Hand-over after my visit to the matching-network builder.

They need a variable vacuum capacitor: an adjustable RF capacitor with a sealed vacuum as its dielectric. A stepper motor sets it, to match a 13.56 MHz generator to a plasma chamber. They will take 2,000 a year. It is a premium product, and a failed unit stops a chamber, so reliability comes before price.

**Electrical**
- 20 to 2,000 pF, fixed by their tuning map.
- 3 kV peak in service, 5 kV peak on their test bench.
- 63 A rms. No fan or water; heat leaves through the mounts. The body may reach 125 °C.

**Drive**
- Their motor makes 200 steps a turn at up to 600 rpm. It gives 0.2 Nm at speed and 0.3 Nm stalled.
- No more than 1 pF a step, and end to end within 3 s.
- No play on reversing, and the setting holds with the power off.
- One million full strokes.
- Their coupling takes two 2.5 mm pins, 28.5 mm over the ends.

**Home signal**
- The controller sends and reads red light through a latching duplex socket for 1 mm plastic fibre. It needs a home signal near full capacitance. A broken lead must stop the motor too. Lead at least 300 mm.

**Fit**
- It stands between two terminal plates 130 mm apart. Each has six M4 screws on a 59.7 mm circle, tightened to 1.5 Nm.
- Whatever rises above the upper plate passes a 50 mm opening.
- At most 100 mm across, 210 mm high over the drive (lead apart) and 1.8 kg.

**Maker**
A vacuum-brazing shop with lathes and small presses. Units are assembled by hand, and there is no budget for dozens of press tools.

**Design reasoning**

**What the brief comes down to**

A hundredfold range needs a large facing area that can be drawn fully apart. The drive must give fine steps and a quick sweep. The hard load cases are 5 kV across a small gap, 1 bar on the envelope, and a million strokes through a wall that may not leak.

**Getting 2,000 pF into the can**

1. *Two meshing spirals.* Nested rings would give the same area, but at this pitch they need 18 diameters in each electrode, 36 in all, with press tools for each. One pattern of copper strip, 0.3 mm thick and 19.5 mm high, rolled into 36 half turns, serves both electrodes. The second lies half a turn round, so every half turn but the first and last faces the other electrode on both sides.

2. *A gap of 0.3 mm.* I allow 20 kV/mm. At 5 kV, 0.2 mm would see 25 kV/mm. A 0.4 mm gap in the same room gives about 86 pF/mm and needs 27 mm of overlap, with a longer bellows to match. At 0.3 mm the field is 5/0.3 = 17 kV/mm. The spirals face each other along 4.54 m, so each millimetre gives 8.85 × 4.54 / 0.3 = 134 pF.

3. *Overlap 17.5 mm, stroke 20.5 mm.* The overlap gives 17.5 × 134 = 2,345 pF before edge effects. Not all of it can be used: the nut's trim takes up to 0.5 mm, and the motor must stop when the light goes, up to 1.7 turns before the lower stop. With 32 half turns and 18 mm that could leave only 1,840 pF. Taller strips would need a longer stroke and leave less room for the guide, so the area comes from four more half turns. At the other end the edges stand 3 mm apart; at 2.5 mm the wider spirals could leave 21 pF at the end of the nut's trim. At full mesh they are still 2 mm from the opposite plates, and 1.5 mm from the raised snails that centre the spirals.

**Moving a wall that may not leak**

4. *A bellows with air inside.* A sliding seal would leak over the years. The bellows is 50 mm outside and 33 mm inside, with 16 folds in two plies of 0.11 mm 316L. Its copper skin carries the current, which at 13.56 MHz keeps to about 0.02 mm of copper.

5. *The atmosphere takes up the play.* It presses on a mean diameter of 41.5 mm: 1,353 mm² × 0.101 MPa = 137 N, always downward. With the folds' 3.7 N/mm the screw carries 110 to 190 N and is never slack. A slim bellows of 20 mm mean diameter would give only 32 N and leave no room for a stiff guide.

6. *M6 × 1 screw.* A 2 mm lead gives 1.3 pF a step, which is too coarse. A 0.5 mm lead needs 41 turns, or 4.1 s. A 1 mm lead gives 0.67 pF a step and 2.1 s. Torque is 190 N × 2.68 mm × tan(3.4° + 9.8°) = 0.12 Nm at a friction of 0.15. The 3.4° lead angle locks itself. The bellows, brazed at both ends, keeps the nut from turning.

**Keeping 0.3 mm even**

7. *A long guide.* At 5 kV the field pulls an off-centre spiral sideways with ½ε₀AV²/g³, about 330 N/mm. A 57 mm phosphor bronze guide holds an 18 mm stainless shaft with 0.03 mm of play. I estimate over 2,000 N/mm at the spiral. The play can move the spiral's lowest edge by 0.04 mm, which brings the field to 19 kV/mm; under the field's pull the guide gives less than 0.01 mm more.

8. *Two alignments.* A keyed rod through the pump tube centres and clocks both electrodes for the closing braze. Afterwards cap and guide can shift 0.3 mm each way and are clamped at the least capacitance, where the gap is even.

**An envelope that survives furnace and bake**

9. *Oxygen-free copper and alumina.* The insulator is 85 mm across and 24.5 mm high. Can and lower cup end in flares, faced flat, that braze to its metallised ends.

10. *The foot goes on late.* A screw at 1.5 Nm pulls about 1,900 N. The foot's collars hold only 2.6 mm of full thread, so its copper must stay hard; it is soldered on after the furnace work. The upper ring is brazed and soft, so its threads are 7 mm deep.

**Telling the controller where home is**

11. *A flag in a light beam.* A brass flag on the nut enters a slot in the cap and cuts the light between two fibres. The beam starts to darken 1.7 turns before the lower stop and is dark at 0.7. A broken fibre is dark too.

**Making 2,000 a year**

- Can, lower cup, foot and tube cover: drawn from copper sheet, which needs four tool sets. The flares are faced on the lathe.
- Base plate, top plate, carrier: turned, with snails, keyways and threads finished on the mill. Each electrode face is cut in one chucking with its pilot bore.
- Mounting ring: turned from tube, drilled and tapped.
- Spirals: strip cut and rolled; free edges brushed round and electropolished after brazing.
- Insulator: pressed, fired, ground, glazed, metallised.
- Bellows: hydroformed and coppered.
- Pump tube: sawn; pinched after pumping.
- Guide, shaft, bronze nut, 17-4PH screw: turned. The shaft is ground.
- Cap: turned from 6061, slotted, drilled, anodised red.
- Hub: investment cast in brass with its pins, then drilled and tapped.
- Flag: cut from sheet.
- Bought: 6 × 14 × 5 thrust ball bearing, screws, fibre, shrink sleeve, duplex plug, crimp ring, cable tie.

**Order of assembly**

1. Braze one spiral to the base plate with the pump tube, the other to the carrier with the shaft.
2. Braze carrier, bellows, top plate and ring into the moving end.
3. Stack cup, fixed electrode, insulator and can; lower the moving end on the keyed rod; braze with a cooler filler; draw out the rod.
4. Hold the plunger up by a rod until the nut is in. Pump, bake at 450 °C, pinch off, silver the outside.
5. Solder on foot and tube cover.
6. Fit the greased guide. Screw in the nut, with its flag, until the meter reads full capacitance, and lock it.
7. Fit and centre the cap; add bearing, screw and hub. Apply high voltage only now, when the guide holds the gap.
8. Bond the fibres, tie the lead, test.

**Check against the brief**

- 20 to 2,000 pF: to be tested. I estimate 17 to 2,415 pF, and 19 to 2,350 pF at the ends of the nut's trim. The motor must stop when the light goes, which leaves at least 2,350 − 1.7 × 134 = 2,120 pF. At the low end the margin is thin.
- 3 kV service, 5 kV test: to be tested; play and the guide's give bring the field close to my limit of 20 kV/mm.
- 63 A without fan or water, body at 125 °C: to be tested.
- 1 pF a step: met, 0.67 pF.
- End to end in 3 s: met, 2.1 s at 600 rpm, which leaves 0.9 s for speeding up and slowing down.
- 0.2 Nm at speed: met by calculation, 0.12 Nm at the heaviest end.
- 0.3 Nm stalled: met by calculation. Against the upper stop the screw's pull rises to about 480 N, which is 29 MPa at its thinnest section, or 40 MPa with the twist; 17-4PH yields above 500 MPa in any usual temper.
- No play, holds unpowered: met; at least 110 N stays on a self-locking thread.
- A million strokes: to be tested. I estimate a stress range of 435 MPa in the folds and a life of some millions. Wear of the nut's thread needs the same test.
- Plates 130 mm apart, six M4 on 59.7 mm: met. The threads at 1.5 Nm are to be tested.
- Coupling pins: met, 2.5 mm and 28.5 mm.
- 50 mm opening: met; the tie's head reaches 22.3 mm from the axis, and the lead bends.
- 100 mm across, 210 mm high: met, 85 and 187 mm.
- Home signal: its place is met, dark from 0.7 turns before the stop; the light level is to be tested.
- Lead: met, about 355 mm from the cap.
- 1.8 kg: met, 1.7 kg.
- Tooling: four sets of press tools for the copper, and dies for the insulator, the bellows and the hub's wax; not costed.
- 2,000 a year: not shown; furnace loads and hand time per unit are to be worked out.

**Trade-offs and open points**

- If the motor runs past the lower stop, the screw rises off its bearing. Only the home signal guards against that. This stays open until the buyer confirms that the controller stops the motor within 0.7 turns of dark.
- A leaking unit can't be pumped again.
- The screw needs fresh grease in service. How often must come from the wear test, and the buyer must be asked whether it suits them.
- The plug bears only 85 °C, so it must sit at the cool end of the lead. I have yet to ask how warm their socket gets.

design.py (build123d, millimetres) builds the pieces and their assembly, and ends with product, the parts list, where each made piece names the folder of its shop programs. Its other words: bodies: what moves as one, the first standing still; joins: how the copies of a body hold; joints: a tree, each at 0 in the pose drawn; after: joints that move first; holds_by: the pair that keeps a setting, or hand, or load; flexible: thin and springy; stops: copies that meet at the end of a range; couples: gears, screws, belts and cables; springs: their two ends; cables: drawn only; order: each copy with the way it comes from, and how far; show: about six seconds of the product at work; along: threaded on before the wire is fixed; part_of: the larger machine; in_place: wound, tied or threaded where it sits; yearly: how many are made in a year; spec: the ratings, loads, sizes and flows of such a product; harnesses: wires and cables with their ends, holds and runs, cut to length; fills: oil, gas, sand, potting or vacuum in a vessel, not drawn.

FILE: design.py
"""Variable vacuum capacitor, 20 to 2000 pF, 5/3 kV, with a fibre-optic home sensor."""
from build123d import *


EDGE = 0.3  # broken edges
BRAZE = 0.04  # play on the diameter of a brazed seat

# Terminal faces: 6 x M4 on PCD 59.7, tightened to 1.5 Nm
BOLT_CIRCLE, BOLTS, BOLT_ANGLE = 59.7, 6, 35
BOLT_D, BOLT_CORE = 4, 3.3
FOOT_D, FOOT_H, FOOT_T = 71.5, 11.5, 1.5
FOOT_BORE, FOOT_BEND = 36, 1.5
COLLAR_D, COLLAR_TOP_D, COLLAR_H, COLLAR_ROOT = 4.9, 4.6, 1.8, 0.7
COLLAR_CORE = 3.5  # pierced without a slug: its 16 mm3 of metal make the collar
RING_D, RING_BORE, RING_H = 66.5, 53, 13.5
RING_TAP, RING_DRILL = 7, 10

# Envelope
CAN_D, CAN_H = 75, 66
CUP_D, CUP_H, CUP_BEND = 73, 15.5, 1.5
FLARE_D, FLARE_R = 84.5, 2
CERAMIC_D, CERAMIC_H = 85, 24.5
LIP_BORE, LIP_H = 71, 1
COVER_H, COVER_BEND, COVER_Z = 8.7, 1.2, 1.2
WALL, COVER_T, CERAMIC_BORE = 1.5, 0.6, 74
FACED = 0.4  # turned off both flares, so that the two ends stand square
SEAT_D, SEAT_L, SEAT_EDGE = 73.2, 5.5, 0.15  # the top plate lies on a ledge 0.6 wide
DECK_H, DECK_T = 3, 4.5  # the plate's raised middle, which centres the ring
BASE_D, BASE_T = 66, 2.5
BOSS_D, BOSS_H, BOSS_BORE, BOSS_HOLE = 20, 4, 11.5, 20.1
TUBE_D, TUBE_WALL, TUBE_SEAT, TUBE_ROUND, TUBE_TAPER = 10, 1, 3.5, 12, 5.5
PINCH_L, PINCH_W, PINCH_EDGE = 2, 15, 0.3  # the edge is 6.5 clear of the boss and 16 from the braze

# Electrodes: two like spirals, half a turn apart. They face each other along 4.54 m, which gives 134 pF
# for each mm of overlap or turn of the screw, 17 to 2415 pF between the stops, and 17 kV/mm at 5 kV.
STRIP_T, STRIP_H, GAP = 0.3, 19.5, 0.3
SPIRAL_R, HALF_TURNS, SPIRAL_FLAT = 10, 36, 0.4
SPIRAL_STEP = STRIP_T + GAP
OVERLAP, STROKE = 17.5, 20.5  # 2120 pF are left when the light goes, 1.7 turns before the stop
# Each spiral is wound with a spacer strip round a snail on its plate, its end against the snail's step,
# and brazed in the open; the spacer is then drawn out.
SNAIL_H, SNAIL_RELIEF = 0.5, 9.5
# A keyed rod, put through the pump tube into the pilot bores of both plates, leads the spirals into mesh
# and holds them centred and clocked for the closing braze; it comes out before pumping.
PILOT_D, PILOT_L, KEY_W = 6, 5, 2
POST_D, BASE_POST, CARRIER_POST = 14, 11.5, 4
CARRIER_D, CARRIER_T, CARRIER_HUB, CARRIER_SPIGOT = 65, 2, 22, 6
HOLD_TAP, HOLD_DRILL = 5, 7  # M4 for a rod that holds the plunger up from pumping until the nut is in

# Bellows: the stroke bends the folds through a range of 435 MPa, which they bear some millions of times
BELLOWS_D, BELLOWS_BORE, BELLOWS_PLY, PLIES, FOLDS = 50, 33, 0.11, 2, 16
BELLOWS_FREE = 69.2
CUFF_L = 3  # each end is trimmed on a crest, and brazed in a socket of this depth
AIR_LOAD, SCREW_LOAD = 137, 190  # N; with 3.7 N/mm in the folds the screw carries 110 to 190

# Guide, nut and flag
GUIDE_D, GUIDE_BORE, GUIDE_L, SLIDE_PLAY = 30, 18, 57, 0.03  # over 2000 N/mm at the spiral, against 330 N/mm of side pull at 5 kV
RIM_D, RIM_T, RIM_PROUD = 34, 2, 0.1  # the cap clamps the guide's rim in the deck
GUIDE_FLOAT = 0.6  # on the diameter: cap and guide are shifted to the least capacitance, where the gap is even
SPIGOT_H = 2.5
SHAFT_BORE, SHAFT_TAP, SOCKET_D, SOCKET_L, NECK_L = 13, 19, 14, 7, 12
GREASE_UP, GREASE_W, GREASE_D = (28, 55), 2, 17.2  # grooves for PFPE grease
VENT_D, VENT_UP, NUT_VENT_D, NUT_VENT_AT = 3, 10, 1.5, 4.6
NUT_D, NUT_H, NUT_FLATS = 20, 6, 18
TAIL_D, TAIL_L, TAIL_PITCH = 14, 17, 1
NUT_SET = 0.5  # trim in or out, by quarter turns: at worst 19 to 2350 pF, and 1 mm from a spiral's edge to the other snail
NUT_THREAD, TAIL_BORE = 12, 11
RELIEF_L, RELIEF_DEPTH = 2, 0.7
FLAG_T, FLAG_H, FLAG_SEAT = 1.5, 3.5, 1.6
FLAG_FROM, FLAG_TO = 6.5, 14

# Cap
CAP_D, CAP_H, CAP_TOP_D, CAP_BEVEL = 30, 39, 25.5, 4.5
GROOVE_D, GROOVE_W, GROOVE_UP = 29.4, 4, 31.5
CAP_BORE, CAP_HOLE = 21, 6.05  # the lead screw's journal runs greased in the roof
FLANGE_D, FLANGE_T = 48, 3.5
FIX_CIRCLE, FIXINGS, FIX_D, FIX_CORE, FIX_L, FIX_HOLE = 41, 4, 3, 2.5, 8, 3.6  # M3 at 0.4 Nm
FIX_HEAD_D, FIX_HEAD_H, FIX_KEY = 5.7, 1.65, 2
SLOT_W, SLOT_Y = 2.5, 10.2
BEAM_Y, BEAM_OVER = 12.3, 1.2  # the flag darkens the 1 mm beam from 1.7 to 0.7 turns before the stop
BEAM_D, FIBRE_X = 1.2, 2  # the fibres end on a step behind the slot's walls
NOTCH_X, NOTCH_Y, NOTCH_H = 5.5, 10.5, 4

# Drive; the hub's pins take the ring of a universal-lateral coupling
BEARING_D, BEARING_H, BEARING_PLAY = 14, 5, 0.2  # F6-14M
BEARING_SEAT = 14.02  # a slip fit, as a press fit would let go in the warm cap
WASHER_T, CAGE_T, BALL_D, BALLS = 1.5, 0.6, 2.4, 8
SCREW_D, STEM_H, SHOULDER_D, SHOULDER_H = 6, 23, 8, 2
LEAD, SCREW_L, JOURNAL_L = 1, 46, 9.5
SCREW_PLAY = 0.03
HUB_L, HUB_W, HUB_H, HUB_ANGLE = 12.5, 10, 6, -28
HUB_NOSE, HUB_R = 5.5, 1
RIB_W, RIB_H = 4, 8
LUG_W, LUG_H, LUG_R = 5.5, 10.5, 1.5
PIN_D, PIN_SPAN, PIN_UP, PIN_ROOT_D = 2.5, 28.5, 9.5, 3
SET_D, SET_L, SET_KEY = 4, 4, 2
FLAT_AT = HUB_L / 2 - SET_L  # the set screw ends flush with the hub

# Lead: 1 mm plastic fibre, latching duplex plug with ferrules at 10.16
FIBRE_D, FIBRE_SEAT = 2.2, 2.3
BUNDLE_D = 5
FORK_Z, SLEEVE_Z = 141, 162
TIE_W, TIE_T, TIE_HEAD, TIE_HEAD_AT = 3.6, 1.2, (6.4, 4.6, 6.2), 20.5
TOOTH_PITCH, TOOTH_W, TOOTH_R, TOOTH_DEPTH = 1.2, 2.6, 1.3, 0.1
CRIMP_D, CRIMP_BORE, CRIMP_L = 4.8, 4.4, 5.5
CRIMP_LIP_D, CRIMP_LIP_L = 5.8, 0.6
PLUG_W, PLUG_T, PLUG_L = 15.5, 6, 17.5
PLUG_CORNER, PLUG_NOTCH, PLUG_WINDOW = 3, 4, 2.4
LEG_W, LEG_L = 4.6, 22
FERRULE_D, FERRULE_L, FERRULE_PITCH = 3.7, 33.5, 10.16
GRIPS, GRIP_PITCH, GRIP_W, GRIP_AT = 5, 1.9, 0.8, 11.5
LATCH_W, LATCH_T, LATCH_GAP = 14, 1.6, 1.4
LATCH_FROM, LATCH_TO, HOOK_W = 4, 25, 3
PLUG_AT, PLUG_TILT, PLUG_TURN = (-112, -56.5, 211), 22, 16

# Heights in the product, at full capacitance
BASE_Z = FOOT_H + WALL + BASE_T
CERAMIC_Z = FOOT_H + CUP_H
CAN_Z = CERAMIC_Z + CERAMIC_H
RING_Z = CAN_Z + CAN_H - LIP_H
DECK_Z = RING_Z + DECK_H
TUBE_UP = BASE_POST - PILOT_L
CARRIER_Z = BASE_Z + 2 * STRIP_H - OVERLAP
BELLOWS_Z = CARRIER_Z + CARRIER_T
BELLOWS_L = DECK_Z - DECK_T - BELLOWS_Z
CAP_Z = DECK_Z + RIM_PROUD
NUT_Z = CAP_Z + SPIGOT_H
SHAFT_Z = BELLOWS_Z + CUFF_L
SHAFT_L = NUT_Z - NUT_SET - SHAFT_Z
FLAG_Z = NUT_Z + NUT_H - FLAG_H
BEAM_Z = FLAG_Z + BEAM_OVER
BEAM_UP = BEAM_Z - CAP_Z
ROOF_UP = SPIGOT_H + NUT_H + STROKE
CAP_TOP_Z = CAP_Z + CAP_H
HUB_Z = CAP_TOP_Z + STEM_H - HUB_H
TIE_Z = CAP_Z + GROOVE_UP
LEAD_Y = -(CAP_D + BUNDLE_D) / 2

ON_BASE = (Align.CENTER, Align.CENTER, Align.MIN)
FIX_PLACES = list(PolarLocations(FIX_CIRCLE / 2, FIXINGS, 180 / FIXINGS))


def boss(d, z0, z1, mode=Mode.ADD):
    """A cylinder on the axis of the part being built."""
    with Locations((0, 0, z0)):
        Cylinder(d / 2, z1 - z0, align=ON_BASE, mode=mode)


def bore(d, z0, z1):
    boss(d, z0, z1, Mode.SUBTRACT)


def rims(part, *places):
    """The round edges at each (diameter, height)."""
    return [edge for edge in part.edges().filter_by(GeomType.CIRCLE) for d, z in places
            if abs(2 * edge.radius - d) < 1e-4 and abs(edge.arc_center.Z - z) < 1e-4]


def make_foot():
    hat_d = FOOT_BORE + 2 * FOOT_T
    with BuildPart() as foot:
        boss(FOOT_D, 0, FOOT_T)
        boss(hat_d, 0, FOOT_H)
        bore(FOOT_BORE, 0, FOOT_H - FOOT_T)
        fillet(rims(foot, (hat_d, FOOT_T), (FOOT_BORE, FOOT_H - FOOT_T)), FOOT_BEND)
        fillet(rims(foot, (hat_d, FOOT_H), (FOOT_BORE, 0)), FOOT_BEND + FOOT_T)
        bore(BOSS_HOLE, 0, FOOT_H)
        with PolarLocations(BOLT_CIRCLE / 2, BOLTS):
            with Locations((0, 0, FOOT_T)):
                Cone(COLLAR_D / 2, COLLAR_TOP_D / 2, COLLAR_H, align=ON_BASE)
            bore(BOLT_D, 0, FOOT_T + COLLAR_H)
        fillet(rims(foot, (COLLAR_D, FOOT_T), (BOLT_D, 0)), COLLAR_ROOT)
    return foot.part


def half_turns(first, count):
    """Half circles about two centres, so that a copy turned by 180 degrees keeps an even gap. Gives both ends."""
    start = last = (first - SPIRAL_STEP / 2, -SPIRAL_FLAT / 2)
    for k in range(count):
        side = (-1) ** k
        arc = CenterArc((-side * SPIRAL_STEP / 2, side * SPIRAL_FLAT / 2), first + k * SPIRAL_STEP, 90 - 90 * side, 180)
        Line(last, arc @ 0)
        last = arc @ 1
    return start, last


def electrode_seat(way, post):
    """The snail in a spiral's first turn, and the post for the keyed pilot bore, still solid; they rise (way 1) or hang (-1) from z = 0."""
    relief_y = (KEY_W - SPIRAL_FLAT) / 2
    with BuildPart() as seat:
        with BuildSketch():
            with BuildLine():
                Line(*half_turns(SPIRAL_R - BRAZE / 2, 2))
            make_face()
            SlotCenterPoint((SPIRAL_R + KEY_W, relief_y), (SNAIL_RELIEF, relief_y), KEY_W, mode=Mode.SUBTRACT)
        extrude(amount=way * SNAIL_H)
        with BuildSketch():
            Circle(POST_D / 2)
        extrude(amount=way * post)
        chamfer(rims(seat, (POST_D, way * post)), EDGE)
    return seat.part


def pilot_bore(way, z):
    """The keyway points to the spiral's inner end (way 1) or away from it (-1), so that both lie in line when the spirals mesh."""
    with BuildPart() as room:
        with BuildSketch(Plane.XY.offset(z)):
            Circle(PILOT_D / 2)
            SlotCenterPoint((way * PILOT_D / 4, 0), (way * PILOT_D / 2, 0), KEY_W)
        extrude(amount=PILOT_L)
    return room.part


def make_base_plate():
    with BuildPart() as plate:
        boss(BASE_D, -BASE_T, 0)
        boss(BOSS_D, -BASE_T - BOSS_H, -BASE_T)  # centres cup, foot and cover
        chamfer(rims(plate, (BASE_D, 0)), EDGE)
        add(electrode_seat(1, BASE_POST))
        bore(BOSS_BORE, -BASE_T - BOSS_H, TUBE_UP - TUBE_SEAT)
        bore(TUBE_D + 2 * BRAZE, 0, TUBE_UP)  # with room for a drawn tube's scatter
        add(pilot_bore(1, TUBE_UP), mode=Mode.SUBTRACT)
    return plate.part


def make_pump_tube():
    inner, pinch_z = TUBE_D - 2 * TUBE_WALL, -TUBE_ROUND - TUBE_TAPER
    with BuildPart() as tube:
        boss(TUBE_D, -TUBE_ROUND, 0)
        with BuildSketch(Plane.XY.offset(-TUBE_ROUND)):
            Circle(TUBE_D / 2)
        with BuildSketch(Plane.XY.offset(pinch_z)):  # the two walls meet
            Ellipse(PINCH_W / 2, TUBE_WALL)
        with BuildSketch(Plane.XY.offset(pinch_z - PINCH_L)):  # and are cold-welded to an edge
            Ellipse(PINCH_W / 2, PINCH_EDGE / 2)
        loft(ruled=True)
        bore(inner, -TUBE_ROUND, 0)
        with BuildSketch(Plane.XY.offset(-TUBE_ROUND)):
            Circle(inner / 2)
        with BuildSketch(Plane.XY.offset(pinch_z)):
            Ellipse(inner / 2, TUBE_WALL / 10)
        loft(mode=Mode.SUBTRACT)
    return tube.part


def make_tube_cover():
    with BuildPart() as cover:
        boss(BOSS_HOLE + 2 * COVER_T, 0, COVER_H)
        fillet(rims(cover, (BOSS_HOLE + 2 * COVER_T, 0)), COVER_BEND + COVER_T)
        offset(amount=-COVER_T, openings=cover.faces().sort_by(Axis.Z)[-1])
    return cover.part


def make_lower_cup():
    inner = CUP_D - 2 * WALL
    with BuildPart() as cup:
        boss(CUP_D, -FACED, CUP_H)
        boss(FLARE_D, -FACED, WALL - FACED)
        bore(inner, -FACED, CUP_H - WALL)
        fillet(rims(cup, (CUP_D, WALL - FACED)), FLARE_R)
        fillet(rims(cup, (inner, -FACED)), FLARE_R + WALL)
        fillet(rims(cup, (inner, CUP_H - WALL)), CUP_BEND)
        fillet(rims(cup, (CUP_D, CUP_H)), CUP_BEND + WALL)
        split(bisect_by=Plane.XY)
        bore(BOSS_HOLE, 0, CUP_H)
    return cup.part


def make_can():
    inner = CAN_D - 2 * WALL
    with BuildPart() as can:
        boss(CAN_D, -FACED, CAN_H)
        boss(FLARE_D, -FACED, WALL - FACED)
        bore(inner, -FACED, CAN_H)
        fillet(rims(can, (CAN_D, WALL - FACED)), FLARE_R)
        fillet(rims(can, (inner, -FACED)), FLARE_R + WALL)
        split(bisect_by=Plane.XY)
        bore(SEAT_D, CAN_H - SEAT_L, CAN_H)
        chamfer(rims(can, (CAN_D, CAN_H), (SEAT_D, CAN_H)), EDGE)
    return can.part


def make_insulator():
    with BuildPart() as ring:
        boss(CERAMIC_D, 0, CERAMIC_H)
        bore(CERAMIC_BORE, 0, CERAMIC_H)
        chamfer(ring.edges().filter_by(GeomType.CIRCLE), (CERAMIC_D - FLARE_D) / 2)
    return ring.part


def make_top_plate():
    under = LIP_H - SEAT_L
    with BuildPart() as plate:
        boss(SEAT_D - BRAZE, under, LIP_H)
        bore(LIP_BORE, 0, LIP_H)
        boss(RING_BORE - BRAZE, 0, DECK_H)
        chamfer(rims(plate, (SEAT_D - BRAZE, under)), SEAT_EDGE)
        chamfer(rims(plate, (RING_BORE - BRAZE, DECK_H)), EDGE)
        bore(BELLOWS_D + BRAZE, under, DECK_H - DECK_T)
        bore(GUIDE_D + GUIDE_FLOAT, under, DECK_H)
        bore(RIM_D + GUIDE_FLOAT, DECK_H + RIM_PROUD - RIM_T, DECK_H)
        with Locations(FIX_PLACES):  # M3; they open inside the bellows' upper cuff, on the air side
            bore(FIX_D, under, DECK_H)
    return plate.part


def make_mounting_ring():
    with BuildPart() as ring:
        boss(RING_D, 0, RING_H)
        bore(RING_BORE, 0, RING_H)
        with PolarLocations(BOLT_CIRCLE / 2, BOLTS):
            bore(BOLT_CORE, RING_H - RING_DRILL, RING_H)
            bore(BOLT_D, RING_H - RING_TAP, RING_H)
        chamfer(rims(ring, (RING_D, RING_H), (RING_BORE, RING_H), (BOLT_D, RING_H)), EDGE)
    return ring.part


def make_electrode():
    with BuildPart() as spiral:
        with BuildSketch():
            with BuildLine():
                for across in zip(half_turns(SPIRAL_R, HALF_TURNS), half_turns(SPIRAL_R + STRIP_T, HALF_TURNS)):
                    Line(*across)
            make_face()
        extrude(amount=STRIP_H)
    return spiral.part


def make_carrier():
    step_z = CARRIER_T + CUFF_L
    top = step_z + CARRIER_SPIGOT
    with BuildPart() as carrier:
        boss(CARRIER_D, 0, step_z)
        bore(BELLOWS_D + BRAZE, CARRIER_T, step_z)
        boss(CARRIER_HUB, CARRIER_T, step_z)
        boss(SOCKET_D - BRAZE, step_z, top)
        chamfer(rims(carrier, (SOCKET_D - BRAZE, top), (CARRIER_D, 0), (CARRIER_D, step_z)), EDGE)
        add(electrode_seat(-1, CARRIER_POST))
        add(pilot_bore(-1, -CARRIER_POST), mode=Mode.SUBTRACT)
        bore(BOLT_CORE, top - HOLD_DRILL, top)
        bore(BOLT_D, top - HOLD_TAP, top)
    return carrier.part


def make_bellows():
    with BuildPart() as bellows:
        boss(BELLOWS_D, 0, BELLOWS_L)
        bore(BELLOWS_BORE, 0, BELLOWS_L)
    return bellows.part


def make_guide():
    with BuildPart() as guide:
        boss(CAP_BORE - SLIDE_PLAY, -SPIGOT_H, 0)
        boss(RIM_D, -SPIGOT_H - RIM_T, -SPIGOT_H)
        boss(GUIDE_D, -GUIDE_L, -SPIGOT_H - RIM_T)  # close under the folds, to take their heat
        bore(GUIDE_BORE, -GUIDE_L, 0)
        chamfer(rims(guide, (CAP_BORE - SLIDE_PLAY, 0), (GUIDE_D, -GUIDE_L), (GUIDE_BORE, -GUIDE_L)), EDGE)
    return guide.part


def make_guide_shaft():
    with BuildPart() as shaft:
        boss(GUIDE_BORE - SLIDE_PLAY, NECK_L, SHAFT_L)
        chamfer(shaft.edges().filter_by(GeomType.CIRCLE), EDGE)
        boss(GUIDE_BORE - SLIDE_PLAY - 2 * EDGE, 0, NECK_L)  # keeps the vent open inside the guide
        for z in GREASE_UP:
            bore(GUIDE_BORE, z, z + GREASE_W)
            boss(GREASE_D, z, z + GREASE_W)
        bore(SHAFT_BORE, 0, SHAFT_L)
        bore(SOCKET_D, 0, SOCKET_L)
        bore(TAIL_D, SHAFT_L - SHAFT_TAP, SHAFT_L)  # M14 x 1
        with Locations((0, 0, VENT_UP)):  # the bellows breathes through shaft and nut
            Cylinder(VENT_D / 2, GUIDE_BORE, rotation=(0, 90, 0), mode=Mode.SUBTRACT)
    return shaft.part


def make_nut():
    with BuildPart() as nut:
        boss(NUT_D, 0, NUT_H)
        boss(TAIL_D - 2 * RELIEF_DEPTH, -RELIEF_L, 0)
        boss(TAIL_D, -TAIL_L, -RELIEF_L)  # M14 x 1
        chamfer(rims(nut, (TAIL_D, -TAIL_L)), RELIEF_DEPTH)
        Box(NUT_FLATS, 2 * NUT_D, 2 * NUT_D, mode=Mode.INTERSECT)
        bore(SCREW_D, -TAIL_L, NUT_H)  # M6
        bore(TAIL_BORE, -TAIL_L, NUT_H - NUT_THREAD)
        with Locations((0, -NUT_VENT_AT)):
            bore(NUT_VENT_D, -TAIL_L, NUT_H)
        with BuildSketch(Plane.XY.offset(NUT_H)):
            SlotCenterPoint((0, NUT_D / 2), (0, FLAG_FROM), FLAG_SEAT)
        extrude(amount=-FLAG_H, mode=Mode.SUBTRACT)
    return nut.part


def make_flag():
    with BuildPart() as flag:
        Box(FLAG_TO - FLAG_FROM, FLAG_H, FLAG_T, align=Align.MIN)
    return flag.part


def make_cap():
    with BuildPart() as cap:
        boss(FLANGE_D, 0, FLANGE_T)
        boss(CAP_D, 0, GROOVE_UP - GROOVE_W / 2)
        boss(GROOVE_D, 0, GROOVE_UP + GROOVE_W / 2)  # the tie's groove
        boss(CAP_D, GROOVE_UP + GROOVE_W / 2, CAP_H - CAP_BEVEL)
        with Locations((0, 0, CAP_H - CAP_BEVEL)):
            Cone(CAP_D / 2, CAP_TOP_D / 2, CAP_BEVEL, align=ON_BASE)
        bore(CAP_BORE, 0, ROOF_UP)
        bore(CAP_HOLE, ROOF_UP, CAP_H)
        bore(BEARING_SEAT, CAP_H - BEARING_H, CAP_H)
        with Locations(FIX_PLACES):
            bore(FIX_HOLE, 0, FLANGE_T)
        with BuildSketch():  # the flag's way in; the flange stays a closed ring
            SlotCenterPoint((0, SLOT_Y), (0, CAP_D / 2), SLOT_W)
        extrude(amount=BEAM_UP + EDGE, mode=Mode.SUBTRACT)
        with BuildSketch(Plane.XZ.offset(-SLOT_Y)):  # the flag's slot
            SlotCenterPoint((0, (BEAM_UP + ROOF_UP + EDGE) / 2), (0, BEAM_UP), SLOT_W)
        extrude(amount=-CAP_D, mode=Mode.SUBTRACT)
        with BuildSketch(Plane.XZ.offset(-NOTCH_Y)):  # notches where the fibres enter and are potted
            for side in (1, -1):
                SlotCenterPoint((side * CAP_D / 2, BEAM_UP), (side * (NOTCH_X + NOTCH_H / 2), BEAM_UP), NOTCH_H)
        extrude(amount=-CAP_D, mode=Mode.SUBTRACT)
        with Locations([Location((0, BEAM_Y, BEAM_UP), (0, turn, 0)) for turn in (90, -90)]):
            bore(BEAM_D, 0, FIBRE_X)
            bore(FIBRE_SEAT, FIBRE_X, CAP_D / 2)
    return cap.part


def make_cap_screw():
    with BuildPart() as screw:
        boss(FIX_HEAD_D, 0, FIX_HEAD_H)
        fillet(rims(screw, (FIX_HEAD_D, FIX_HEAD_H)), FIX_HEAD_H - EDGE / 2)
        boss(FIX_D, -FIX_L, 0)
        chamfer(rims(screw, (FIX_D, -FIX_L)), EDGE)
        with BuildSketch(Plane.XY.offset(FIX_HEAD_H)):
            RegularPolygon(FIX_KEY / 2, 6, major_radius=False)
        extrude(amount=-FIX_KEY / 2, mode=Mode.SUBTRACT)
    return screw.part


def make_bearing_race():
    track = (SCREW_D + BEARING_D) / 2
    with BuildPart() as race:
        boss(BEARING_D, -BEARING_H / 2, WASHER_T - BEARING_H / 2)
        boss(BEARING_D - 2 * BEARING_PLAY, -CAGE_T / 2, CAGE_T / 2)
        bore(SCREW_D + BEARING_PLAY, -BEARING_H, BEARING_H)
        with PolarLocations(track / 2, BALLS):
            Sphere(BALL_D / 2)
    return race.part


def make_bearing_washer():
    with BuildPart() as washer:
        boss(BEARING_D - BEARING_PLAY, BEARING_H / 2 - WASHER_T, BEARING_H / 2)
        bore(SCREW_D, 0, BEARING_H)
        Torus((SCREW_D + BEARING_D) / 4, BALL_D / 2, mode=Mode.SUBTRACT)
    return washer.part


def make_lead_screw():
    with BuildPart() as screw:
        boss(SCREW_D - SCREW_PLAY, -JOURNAL_L, STEM_H)
        boss(SHOULDER_D, 0, SHOULDER_H)
        boss(SCREW_D - 2 * RELIEF_DEPTH, -JOURNAL_L - RELIEF_L, -JOURNAL_L)
        boss(SCREW_D, -SCREW_L, -JOURNAL_L - RELIEF_L)  # M6, right hand
        chamfer(rims(screw, (SCREW_D, -SCREW_L)), RELIEF_DEPTH)
        chamfer(rims(screw, (SCREW_D - SCREW_PLAY, STEM_H), (SHOULDER_D, SHOULDER_H)), EDGE)
        with Locations((-FLAT_AT - SCREW_D / 2, 0, STEM_H - HUB_H)):  # flat for the set screw
            Box(SCREW_D, SCREW_D, HUB_H, align=ON_BASE, mode=Mode.SUBTRACT)
    return screw.part


def hub_casting():
    with BuildPart() as hub:
        with BuildSketch() as body:
            corner = [(HUB_L / 2, HUB_NOSE / 2), (LUG_W / 2, HUB_W / 2)]
            half = corner + [(-x, y) for x, y in corner[::-1]]
            Polygon(*half, *[(-x, -y) for x, y in half], align=None)
            fillet([v for v in body.vertices() if abs(v.X) > LUG_W], HUB_R)
        extrude(amount=HUB_H)
        with BuildSketch(Plane.XZ) as lug:
            Rectangle(LUG_W, LUG_H, align=(Align.CENTER, Align.MIN))
            fillet(lug.vertices().group_by(Axis.Y)[-1], LUG_R)
        extrude(amount=HUB_W / 2, both=True)
        with BuildSketch():
            SlotOverall(HUB_L, RIB_W, rotation=90)
        extrude(amount=RIB_H)
        with Locations(Location((0, 0, PIN_UP), (90, 0, 0))):
            Cylinder(PIN_D / 2, PIN_SPAN)
        with BuildSketch(Plane.XZ):  # the pins' roots
            SlotCenterPoint((0, RIB_H), (0, PIN_UP), PIN_ROOT_D)
        extrude(amount=HUB_L / 2 - EDGE, both=True)
        with Locations((0, 0, HUB_H)):
            Box(HUB_L, SCREW_D + 2 * EDGE, LUG_H, align=ON_BASE, mode=Mode.SUBTRACT)
    return hub.part


def make_hub():
    with BuildPart() as hub:
        add(hub_casting())
        bore(SCREW_D, 0, HUB_H)
        with Locations(Location((0, 0, HUB_H / 2), (0, -90, 0))):
            bore(SET_D, 0, HUB_L)  # M4
    return hub.part


def make_set_screw():
    with BuildPart() as screw:
        boss(SET_D, -SET_L, 0)
        chamfer(screw.edges().filter_by(GeomType.CIRCLE), 0.45)
        with BuildSketch():
            RegularPolygon(SET_KEY / 2, 6, major_radius=False)
        extrude(amount=-1.5, mode=Mode.SUBTRACT)
    return screw.part


def make_cable_tie():
    with BuildPart() as tie:
        with BuildSketch() as strap:
            for grow, mode in ((TIE_T, Mode.ADD), (0, Mode.SUBTRACT)):
                r = GROOVE_D / 2 + grow
                with BuildSketch(mode=mode):
                    Circle(r)
                    for y, small in ((LEAD_Y, -LEAD_Y - GROOVE_D / 2 + grow), (TIE_HEAD_AT - TIE_HEAD[1], 1 + grow)):
                        sine = (r - small) / y  # the strap runs on tangents to the lead and to its head
                        cosine = (1 - sine ** 2) ** 0.5
                        side = sorted([(r * cosine, r * sine), (small * cosine, y + small * sine)], key=lambda p: p[1])
                        Polygon(*side, *[(-u, v) for u, v in side[::-1]], align=None)
                        with Locations((0, y)):
                            Circle(small)
        extrude(amount=TIE_W / 2, both=True)
        outside = strap.face().outer_wire().offset_2d(TOOTH_R - TOOTH_DEPTH)
        teeth = round(outside.length / TOOTH_PITCH)
        with BuildSketch():
            with Locations([outside @ (k / teeth) for k in range(teeth)]):
                Circle(TOOTH_R)
        extrude(amount=TOOTH_W / 2, both=True, mode=Mode.SUBTRACT)
        with Locations((0, TIE_HEAD_AT - TIE_T / 2, 0)):
            Box(*TIE_HEAD)
        fillet(tie.faces().sort_by(Axis.Y)[-1].edges(), TIE_T)
    return tie.part


def make_plug():
    """The cable enters along +z; the latch lies on the +x side."""
    latch_x = PLUG_T / 2 + LATCH_GAP + LATCH_T / 2
    with BuildPart() as plug:
        Box(PLUG_T, PLUG_W, PLUG_L, align=ON_BASE)
        chamfer(plug.edges().filter_by(Axis.X).group_by(Axis.Z)[0], PLUG_CORNER)
        fillet(plug.edges().filter_by(Axis.Z), 1)
        with GridLocations(0, PLUG_W - PLUG_CORNER, 1, 2):
            Box(PLUG_WINDOW, 2 * PLUG_CORNER, PLUG_CORNER, align=ON_BASE, mode=Mode.SUBTRACT)
        with BuildSketch(Plane.YZ):
            Polygon((0, PLUG_L - PLUG_NOTCH), (LEG_W / 2, PLUG_L), (-LEG_W / 2, PLUG_L), align=None)
        extrude(amount=PLUG_T, both=True, mode=Mode.SUBTRACT)
        with GridLocations(0, FERRULE_PITCH, 1, 2):
            with Locations((0, 0, PLUG_L)):
                Box(LEG_W, LEG_W, LEG_L - PLUG_L, align=ON_BASE)
            boss(FERRULE_D, LEG_L, FERRULE_L)
        chamfer(rims(plug, (FERRULE_D, FERRULE_L)), 2 * EDGE)
        boss(CRIMP_BORE, -CRIMP_L, 0)
        with Locations((latch_x, 0, LATCH_FROM)):
            Box(LATCH_T, LATCH_W, LATCH_TO - LATCH_FROM, align=ON_BASE)
        with Locations((latch_x, 0, LEG_L)):
            Box(LATCH_T, LATCH_W - 2 * HOOK_W, LATCH_TO - LEG_L, align=ON_BASE, mode=Mode.SUBTRACT)
        with Locations(((PLUG_T + LATCH_GAP) / 2, 0, GRIP_AT)):  # the web that the latch rocks on
            Box(LATCH_GAP, FERRULE_PITCH, HOOK_W)
        for k in range(GRIPS):
            with Locations((-PLUG_T / 2, 0, GRIP_AT + (k - GRIPS // 2) * GRIP_PITCH)):
                with GridLocations(0, FERRULE_PITCH, 1, 2):
                    Box(GRIP_W, PLUG_W / 2, GRIP_W, mode=Mode.SUBTRACT)
                with GridLocations(0, PLUG_W, 1, 2):
                    Box(1.5 * PLUG_T, GRIP_W, GRIP_W, mode=Mode.SUBTRACT)
            with Locations((latch_x + LATCH_T / 2, 0, LATCH_FROM + (k + 1) * GRIP_PITCH)):
                Box(GRIP_W, LATCH_W, GRIP_W, mode=Mode.SUBTRACT)
    return plug.part


def make_crimp_ring():
    with BuildPart() as ring:
        boss(CRIMP_D, 0, CRIMP_L)
        boss(CRIMP_LIP_D, CRIMP_L - CRIMP_LIP_L, CRIMP_L)
        bore(CRIMP_BORE, 0, CRIMP_L)
    return ring.part


PLUG_PLACE = Pos(PLUG_AT) * Rot(0, 0, PLUG_TURN) * Rot(0, 180 + PLUG_TILT, 0)
HUB_PLACE = Location((0, 0, HUB_Z), (0, 0, HUB_ANGLE))

if __name__ == "__main__":
    electrode, cap_screw = make_electrode(), make_cap_screw()
    assembly = Compound(children=[
        Location((0, 0, 0), (0, 0, BOLT_ANGLE)) * make_foot(),  # Foot-1
        Location((0, 0, BASE_Z)) * make_base_plate(),  # Base plate-1
        Location((0, 0, BASE_Z + TUBE_UP)) * make_pump_tube(),  # Pump tube-1
        Location((0, 0, COVER_Z)) * make_tube_cover(),  # Tube cover-1
        Location((0, 0, CERAMIC_Z), (180, 0, 0)) * make_lower_cup(),  # Lower cup-1
        Location((0, 0, CERAMIC_Z)) * make_insulator(),  # Insulator-1
        Location((0, 0, CAN_Z)) * make_can(),  # Can-1
        Location((0, 0, RING_Z)) * make_top_plate(),  # Top plate-1
        Location((0, 0, RING_Z), (0, 0, BOLT_ANGLE)) * make_mounting_ring(),  # Mounting ring-1
        Location((0, 0, BASE_Z)) * electrode,  # Electrode-1
        Location((0, 0, CARRIER_Z - STRIP_H), (0, 0, 180)) * electrode,  # Electrode-2
        Location((0, 0, CARRIER_Z), (0, 0, 180)) * make_carrier(),  # Carrier-1
        Location((0, 0, BELLOWS_Z)) * make_bellows(),  # Bellows-1
        Location((0, 0, NUT_Z)) * make_guide(),  # Guide-1
        Location((0, 0, SHAFT_Z)) * make_guide_shaft(),  # Guide shaft-1
        Location((0, 0, NUT_Z)) * make_nut(),  # Nut-1
        Location(Plane.YZ.offset(-FLAG_T / 2)) * Pos(FLAG_FROM, FLAG_Z) * make_flag(),  # Flag-1
        Location((0, 0, CAP_Z)) * make_cap(),  # Cap-1
        *[Pos(0, 0, CAP_Z + FLANGE_T) * place * cap_screw for place in FIX_PLACES],  # Cap screw
        Location((0, 0, CAP_TOP_Z - BEARING_H / 2)) * make_bearing_race(),  # Bearing race-1
        Location((0, 0, CAP_TOP_Z - BEARING_H / 2)) * make_bearing_washer(),  # Bearing washer-1
        Location((0, 0, CAP_TOP_Z), (0, 0, HUB_ANGLE)) * make_lead_screw(),  # Lead screw-1
        HUB_PLACE * make_hub(),  # Hub-1
        HUB_PLACE * Location((-FLAT_AT - SET_L, 0, HUB_H / 2), (0, -90, 0)) * make_set_screw(),  # Set screw-1
        Location((0, 0, TIE_Z)) * make_cable_tie(),  # Cable tie-1
        PLUG_PLACE * Pos(0, 0, CRIMP_L) * make_plug(),  # Plug-1
        PLUG_PLACE * make_crimp_ring(),  # Crimp ring-1
    ])

COPPER, SILVERED = "copper OFHC", "#d2c09c tarnished silver"
BEARING = "thrust ball bearing F6-14M, 6 x 14 x 5"
UP, DOWN = [0, 0, 1], [0, 0, -1]
CAP_SCREWS = [f"Cap screw-{k + 1}" for k in range(FIXINGS)]
ALL_TURNS = 360 * STROKE / LEAD
PLUG_OUT = list(-Plane(PLUG_PLACE).z_dir)


def made(folder, material, finish, **more):
    return {"folder": folder, "material": material, "finish": finish, **more}


def thread(male, d, pitch, z0, z1):
    return {"male": male, "d": d, "pitch": pitch, "from": [0, 0, z0], "to": [0, 0, z1]}


def put(copy, way, travel):
    return {"put": [copy], "from": way, "travel": travel}


product = {
    "name": "Variable vacuum capacitor, 20 to 2000 pF, 5/3 kV",
    "yearly": 2000,
    "part_of": "RF matching network",
    "pieces": {
        "Foot": made("foot", COPPER, SILVERED),
        "Base plate": made("base_plate", COPPER, "copper"),
        "Pump tube": made("pump_tube", COPPER, "copper", set=True),
        "Tube cover": made("tube_cover", COPPER, SILVERED),
        "Lower cup": made("lower_cup", COPPER, SILVERED),
        "Insulator": made("insulator", "ceramic Al2O3", "white ceramic"),
        "Can": made("can", COPPER, SILVERED),
        "Top plate": made("top_plate", COPPER, SILVERED),
        "Mounting ring": made("mounting_ring", COPPER, SILVERED),
        "Electrode": made("electrode", COPPER, "copper"),
        "Carrier": made("carrier", COPPER, "copper"),
        "Bellows": made("bellows", "stainless steel 316L", "copper"),
        "Guide": made("guide", "phosphor bronze", "bronze"),
        "Guide shaft": made("guide_shaft", "stainless steel 304L", "stainless steel",
                            threads=[thread(False, TAIL_D, TAIL_PITCH, SHAFT_L, SHAFT_L - SHAFT_TAP)]),
        "Nut": made("nut", "bronze CuSn12", "bronze",
                    threads=[thread(True, TAIL_D, TAIL_PITCH, -RELIEF_L, -TAIL_L), thread(False, SCREW_D, LEAD, NUT_H, NUT_H - NUT_THREAD)]),
        "Flag": made("flag", "brass C260", "brass"),
        "Cap": made("cap", "aluminium 6061-T6", "#a31c22 matt anodised"),
        "Lead screw": made("lead_screw", "stainless steel 17-4PH", "stainless steel",
                           threads=[thread(True, SCREW_D, LEAD, -JOURNAL_L - RELIEF_L, -SCREW_L)]),
        "Hub": made("hub", "brass CC754S", "brass"),
        "Set screw": {"bought": f"ISO4026 M{SET_D}x{SET_L}", "finish": "blackened steel"},
        "Cap screw": {"bought": f"ISO7380 M{FIX_D}x{FIX_L}", "material": "stainless steel 304", "finish": "stainless steel"},
        "Bearing race": {"bought": BEARING, "material": "bearing steel 100Cr6", "finish": "ground steel", "grams": 2.2},
        "Bearing washer": {"bought": BEARING, "material": "bearing steel 100Cr6", "finish": "ground steel", "grams": 1.3},
        "Cable tie": {"bought": "cable tie 3.6 x 200, heat-stabilised nylon for 125 C, 180 N", "material": "pa66", "finish": "natural white nylon", "grams": 1, "flexible": True},
        "Plug": {"bought": "latching duplex plug for 1 mm plastic fibre", "material": "PBT", "finish": "grey plastic", "grams": 2},
        "Crimp ring": {"bought": "crimp ring for duplex plastic fibre", "material": "aluminium", "finish": "aluminium", "grams": 0.1},
    },
    "bodies": {
        "envelope": ["Foot-1"],
        "plunger": ["Electrode-2", "Carrier-1", "Guide shaft-1", "Nut-1", "Flag-1"],
        "drive": ["Lead screw-1", "Bearing washer-1", "Hub-1", "Set screw-1"],
    },
    "joins": [  # without the silver-copper filler and the solder
        ["Electrode-1", "Base plate-1", "braze"], ["Pump tube-1", "Base plate-1", "braze"], ["Lower cup-1", "Base plate-1", "braze"],
        ["Insulator-1", "Lower cup-1", "braze"], ["Can-1", "Insulator-1", "braze"], ["Top plate-1", "Can-1", "braze"],
        ["Mounting ring-1", "Top plate-1", "braze"], ["Bellows-1", "Top plate-1", "braze"], ["Electrode-2", "Carrier-1", "braze"],
        ["Guide shaft-1", "Carrier-1", "braze"],  # the socket is nickel plated, so that the filler wets it
        ["Foot-1", "Lower cup-1", "solder"], ["Foot-1", "Base plate-1", "solder"],  # tin-silver; 0.4 MPa with the unit on its side
        ["Tube cover-1", "Base plate-1", "solder"], ["Flag-1", "Nut-1", "solder"],
        # Anaerobic locker for 180 C in the threads and the bearing seat
        ["Nut-1", "Guide shaft-1", "glue"], ["Set screw-1", "Hub-1", "glue"], ["Bearing race-1", "Cap-1", "glue"],
        *[[screw, "Top plate-1", "glue"] for screw in CAP_SCREWS],
        ["Cable tie-1", "Cap-1", "tie"], ["Crimp ring-1", "Plug-1", "crimp"],
    ],
    "joints": [
        {"name": "tune", "type": "hinge", "on": "envelope", "moves": "drive", "at": [0, 0, CAP_TOP_Z - BEARING_H / 2], "axis": DOWN, "range": [0, ALL_TURNS],
         "holds_by": ["Nut-1", "Lead screw-1"]},  # clockwise lowers the capacitance; the loaded thread locks itself
        {"name": "lift", "type": "slide", "on": "envelope", "moves": "plunger", "at": [0, 0, NUT_Z - GUIDE_L / 2], "axis": UP, "range": [0, STROKE]},
    ],
    "couples": [{"follows": "lift", "drive": "tune", "ratio": LEAD / 360, "between": ["Nut-1", "Lead screw-1"]}],
    # At 0 the nut is stopped and the home signal halts the motor. As is usual in such capacitors, a screw that is
    # turned further rises off its bearing, so that it can't force the plunger down.
    "stops": [{"joint": "lift", "at": 0, "between": ["Nut-1", "Guide-1"]}, {"joint": "lift", "at": STROKE, "between": ["Nut-1", "Cap-1"]}],
    # The bellows' lower cuff is brazed in the carrier's socket. It is stretched over the first 6.8 of lift; the air returns the plunger.
    "springs": [{"copy": "Bellows-1", "from": ["plunger", [0, 0, BELLOWS_Z]], "to": ["envelope", [0, 0, BELLOWS_Z + BELLOWS_L]]}],
    "fills": [{"in": "Lower cup-1", "of": "vacuum", "litres": 0.3}],  # the whole envelope outside the bellows
    "order": [
        {"group": "fixed electrode", "steps": [{"put": ["Base plate-1"]}, put("Electrode-1", UP, 15), put("Pump tube-1", DOWN, 20)]},
        {"group": "moving electrode", "steps": [{"put": ["Carrier-1"]}, put("Electrode-2", DOWN, 10), put("Guide shaft-1", UP, 15)]},
        {"group": "moving end", "steps": [  # in the furnace a ceramic sleeve stands in for the guide
            {"put": ["@moving electrode"]}, put("Bellows-1", UP, 90), put("Top plate-1", UP, 15), put("Mounting ring-1", UP, 10)]},
        {"group": "vessel", "steps": [  # closed on the keyed rod, with a cooler filler; the flat flares let the can follow the rod
            {"put": ["Lower cup-1"]}, put("@fixed electrode", UP, 30), put("Insulator-1", UP, 15), put("Can-1", UP, 10), put("@moving end", UP, 110)]},
        {"put": ["@vessel"]},  # pumped, baked, pinched off while the tube stands free, and silvered
        put("Foot-1", DOWN, 15), put("Tube cover-1", DOWN, 15),
        put("Guide-1", UP, 70),  # cold and greased; guide and nut pass over the rod that holds the plunger
        {"group": "nut", "steps": [{"put": ["Nut-1"]}, put("Flag-1", UP, 8)]},
        put("@nut", UP, 25), put("Cap-1", UP, 20), {"put": CAP_SCREWS, "from": UP, "travel": 15},
        {"put": ["Bearing race-1", "Bearing washer-1"], "from": UP, "travel": 10},
        put("Lead screw-1", UP, 50),  # with PFPE grease on thread and journal
        put("Hub-1", UP, 10), put("Set screw-1", list(-Plane(HUB_PLACE).x_dir), 10),
        {"group": "plug", "steps": [{"put": ["Plug-1"]}, put("Crimp ring-1", PLUG_OUT, 10)]},
        put("@plug", DOWN, 10),  # it comes crimped on the fibres, which alone carry it
        {"put": ["Cable tie-1"], "in_place": "tied"},
    ],
    "harnesses": [{
        "name": "Home sensor lead", "after": "@plug",
        "ends": {  # no fittings: the fibres are bonded in the cap, against the steps of their seats, and crimped in the plug
            "send": {"on": "Cap-1", "by": "fitting", "at": [FIBRE_X, BEAM_Y, BEAM_Z], "out": [1, 0, 0]},
            "return": {"on": "Cap-1", "by": "fitting", "at": [-FIBRE_X, BEAM_Y, BEAM_Z], "out": [-1, 0, 0]},
            "plug": {"on": "Plug-1", "drawn": "Plug-1", "by": "fitting", "at": list(PLUG_AT), "out": PLUG_OUT}},
        "holds": {  # the tie, and the ends of the three shrink sleeves
            "tie": {"by": "Cable tie-1", "at": [0, LEAD_Y, TIE_Z], "along": UP},
            "fork": {"at": [0, LEAD_Y, FORK_Z], "along": UP},
            "neck": {"at": [0, LEAD_Y, SLEEVE_Z], "along": UP},
            "mid_in": {"at": [14.5, -19, 258.5], "along": [-0.55, -0.1, 0.8]},
            "mid_out": {"at": [-1.5, -23, 274], "along": [-0.8, -0.25, 0.5]},
            "end_in": {"at": [-90, -52.5, 250.5], "along": [-0.6, -0.15, -0.75]},
            "end_out": {"at": [-102.5, -55, 231.5], "along": [-0.45, -0.1, -0.9]}},
        "runs": [
            ["send", 60, [15, 8.5, 125.5], [20, -3, 125.5], [12, -14, 129], "fork"],
            ["return", 60, [-15, 8.5, 125.5], [-20, -3, 125.5], [-12, -14, 129], "fork"],
            {"via": ["fork", TIE_Z - FORK_Z, "tie", SLEEVE_Z - TIE_Z, "neck"], "cover": "shrink"},
            ["neck", 103, [5.5, -18, 183], [19, -17, 213], [22.5, -17, 232], "mid_in"],
            {"via": ["mid_in", 22.8, "mid_out"], "cover": "shrink"},
            ["mid_out", 104, [-37, -36, 281], [-75, -48, 264.5], "end_in"],
            {"via": ["end_in", 22.9, "end_out"], "cover": "shrink"},
            ["end_out", 22.7, "plug"]],
        "cables": [{"kind": "black bend-tolerant plastic sensor fibre, polycarbonate core, 125 C", "colour": "black", "d": FIBRE_D,
                    "from": end, "to": "plug"} for end in ("send", "return")],
    }],
    "show": [{"move": {"tune": 360}, "seconds": 1.5}, {"move": {"tune": ALL_TURNS}, "seconds": 2.5}, {"move": {"tune": 0}, "seconds": 2.5}],
    "spec": {
        "mates": [["Foot-1", f"PCD {BOLT_CIRCLE}", [0, 0, 0], DOWN], ["Mounting ring-1", f"PCD {BOLT_CIRCLE}", [0, 0, RING_Z + RING_H], UP],
                  ["Hub-1", "universal-lateral coupling"], ["Plug-1", "latching duplex fibre plug"]],
        "vacuum": ["Can-1", "Insulator-1", "Lower cup-1", "Base plate-1", "Pump tube-1", "Top plate-1", "Bellows-1", "Carrier-1", "Electrode-1", "Electrode-2"],
        "mbar": 1e-6, "rpm": 600, "grams": 1700,
        "bake_c": 450,  # the bare envelope only
        "range_c": [10, 125],  # the body's; the plug, at the lead's cool end, bears 85 C
        "pF": [20, 2000], "kV_peak": {"test": 5, "working": 3}, "rf_amps": 63, "MHz": 13.56,
        "flows": [{"of": "air", "bar": 0, "in": [0, BEAM_Y, RING_Z + RING_H], "out": [(GUIDE_D + GUIDE_BORE) / 4, 0, SHAFT_Z + 1], "bore": NUT_VENT_D}],  # the bellows' breath
        "work": [{"drive": "tune", "by": "motor", "out": "lift", "travel": STROKE, "newtons": SCREW_LOAD, "rated": 300}],
        "loads": [{"on": "Carrier-1", "newtons": AIR_LOAD, "way": DOWN}, {"joint": "tune", "newton_metres": 0.3}, {"in": "Bellows-1", "bar": 1}],
    },
}
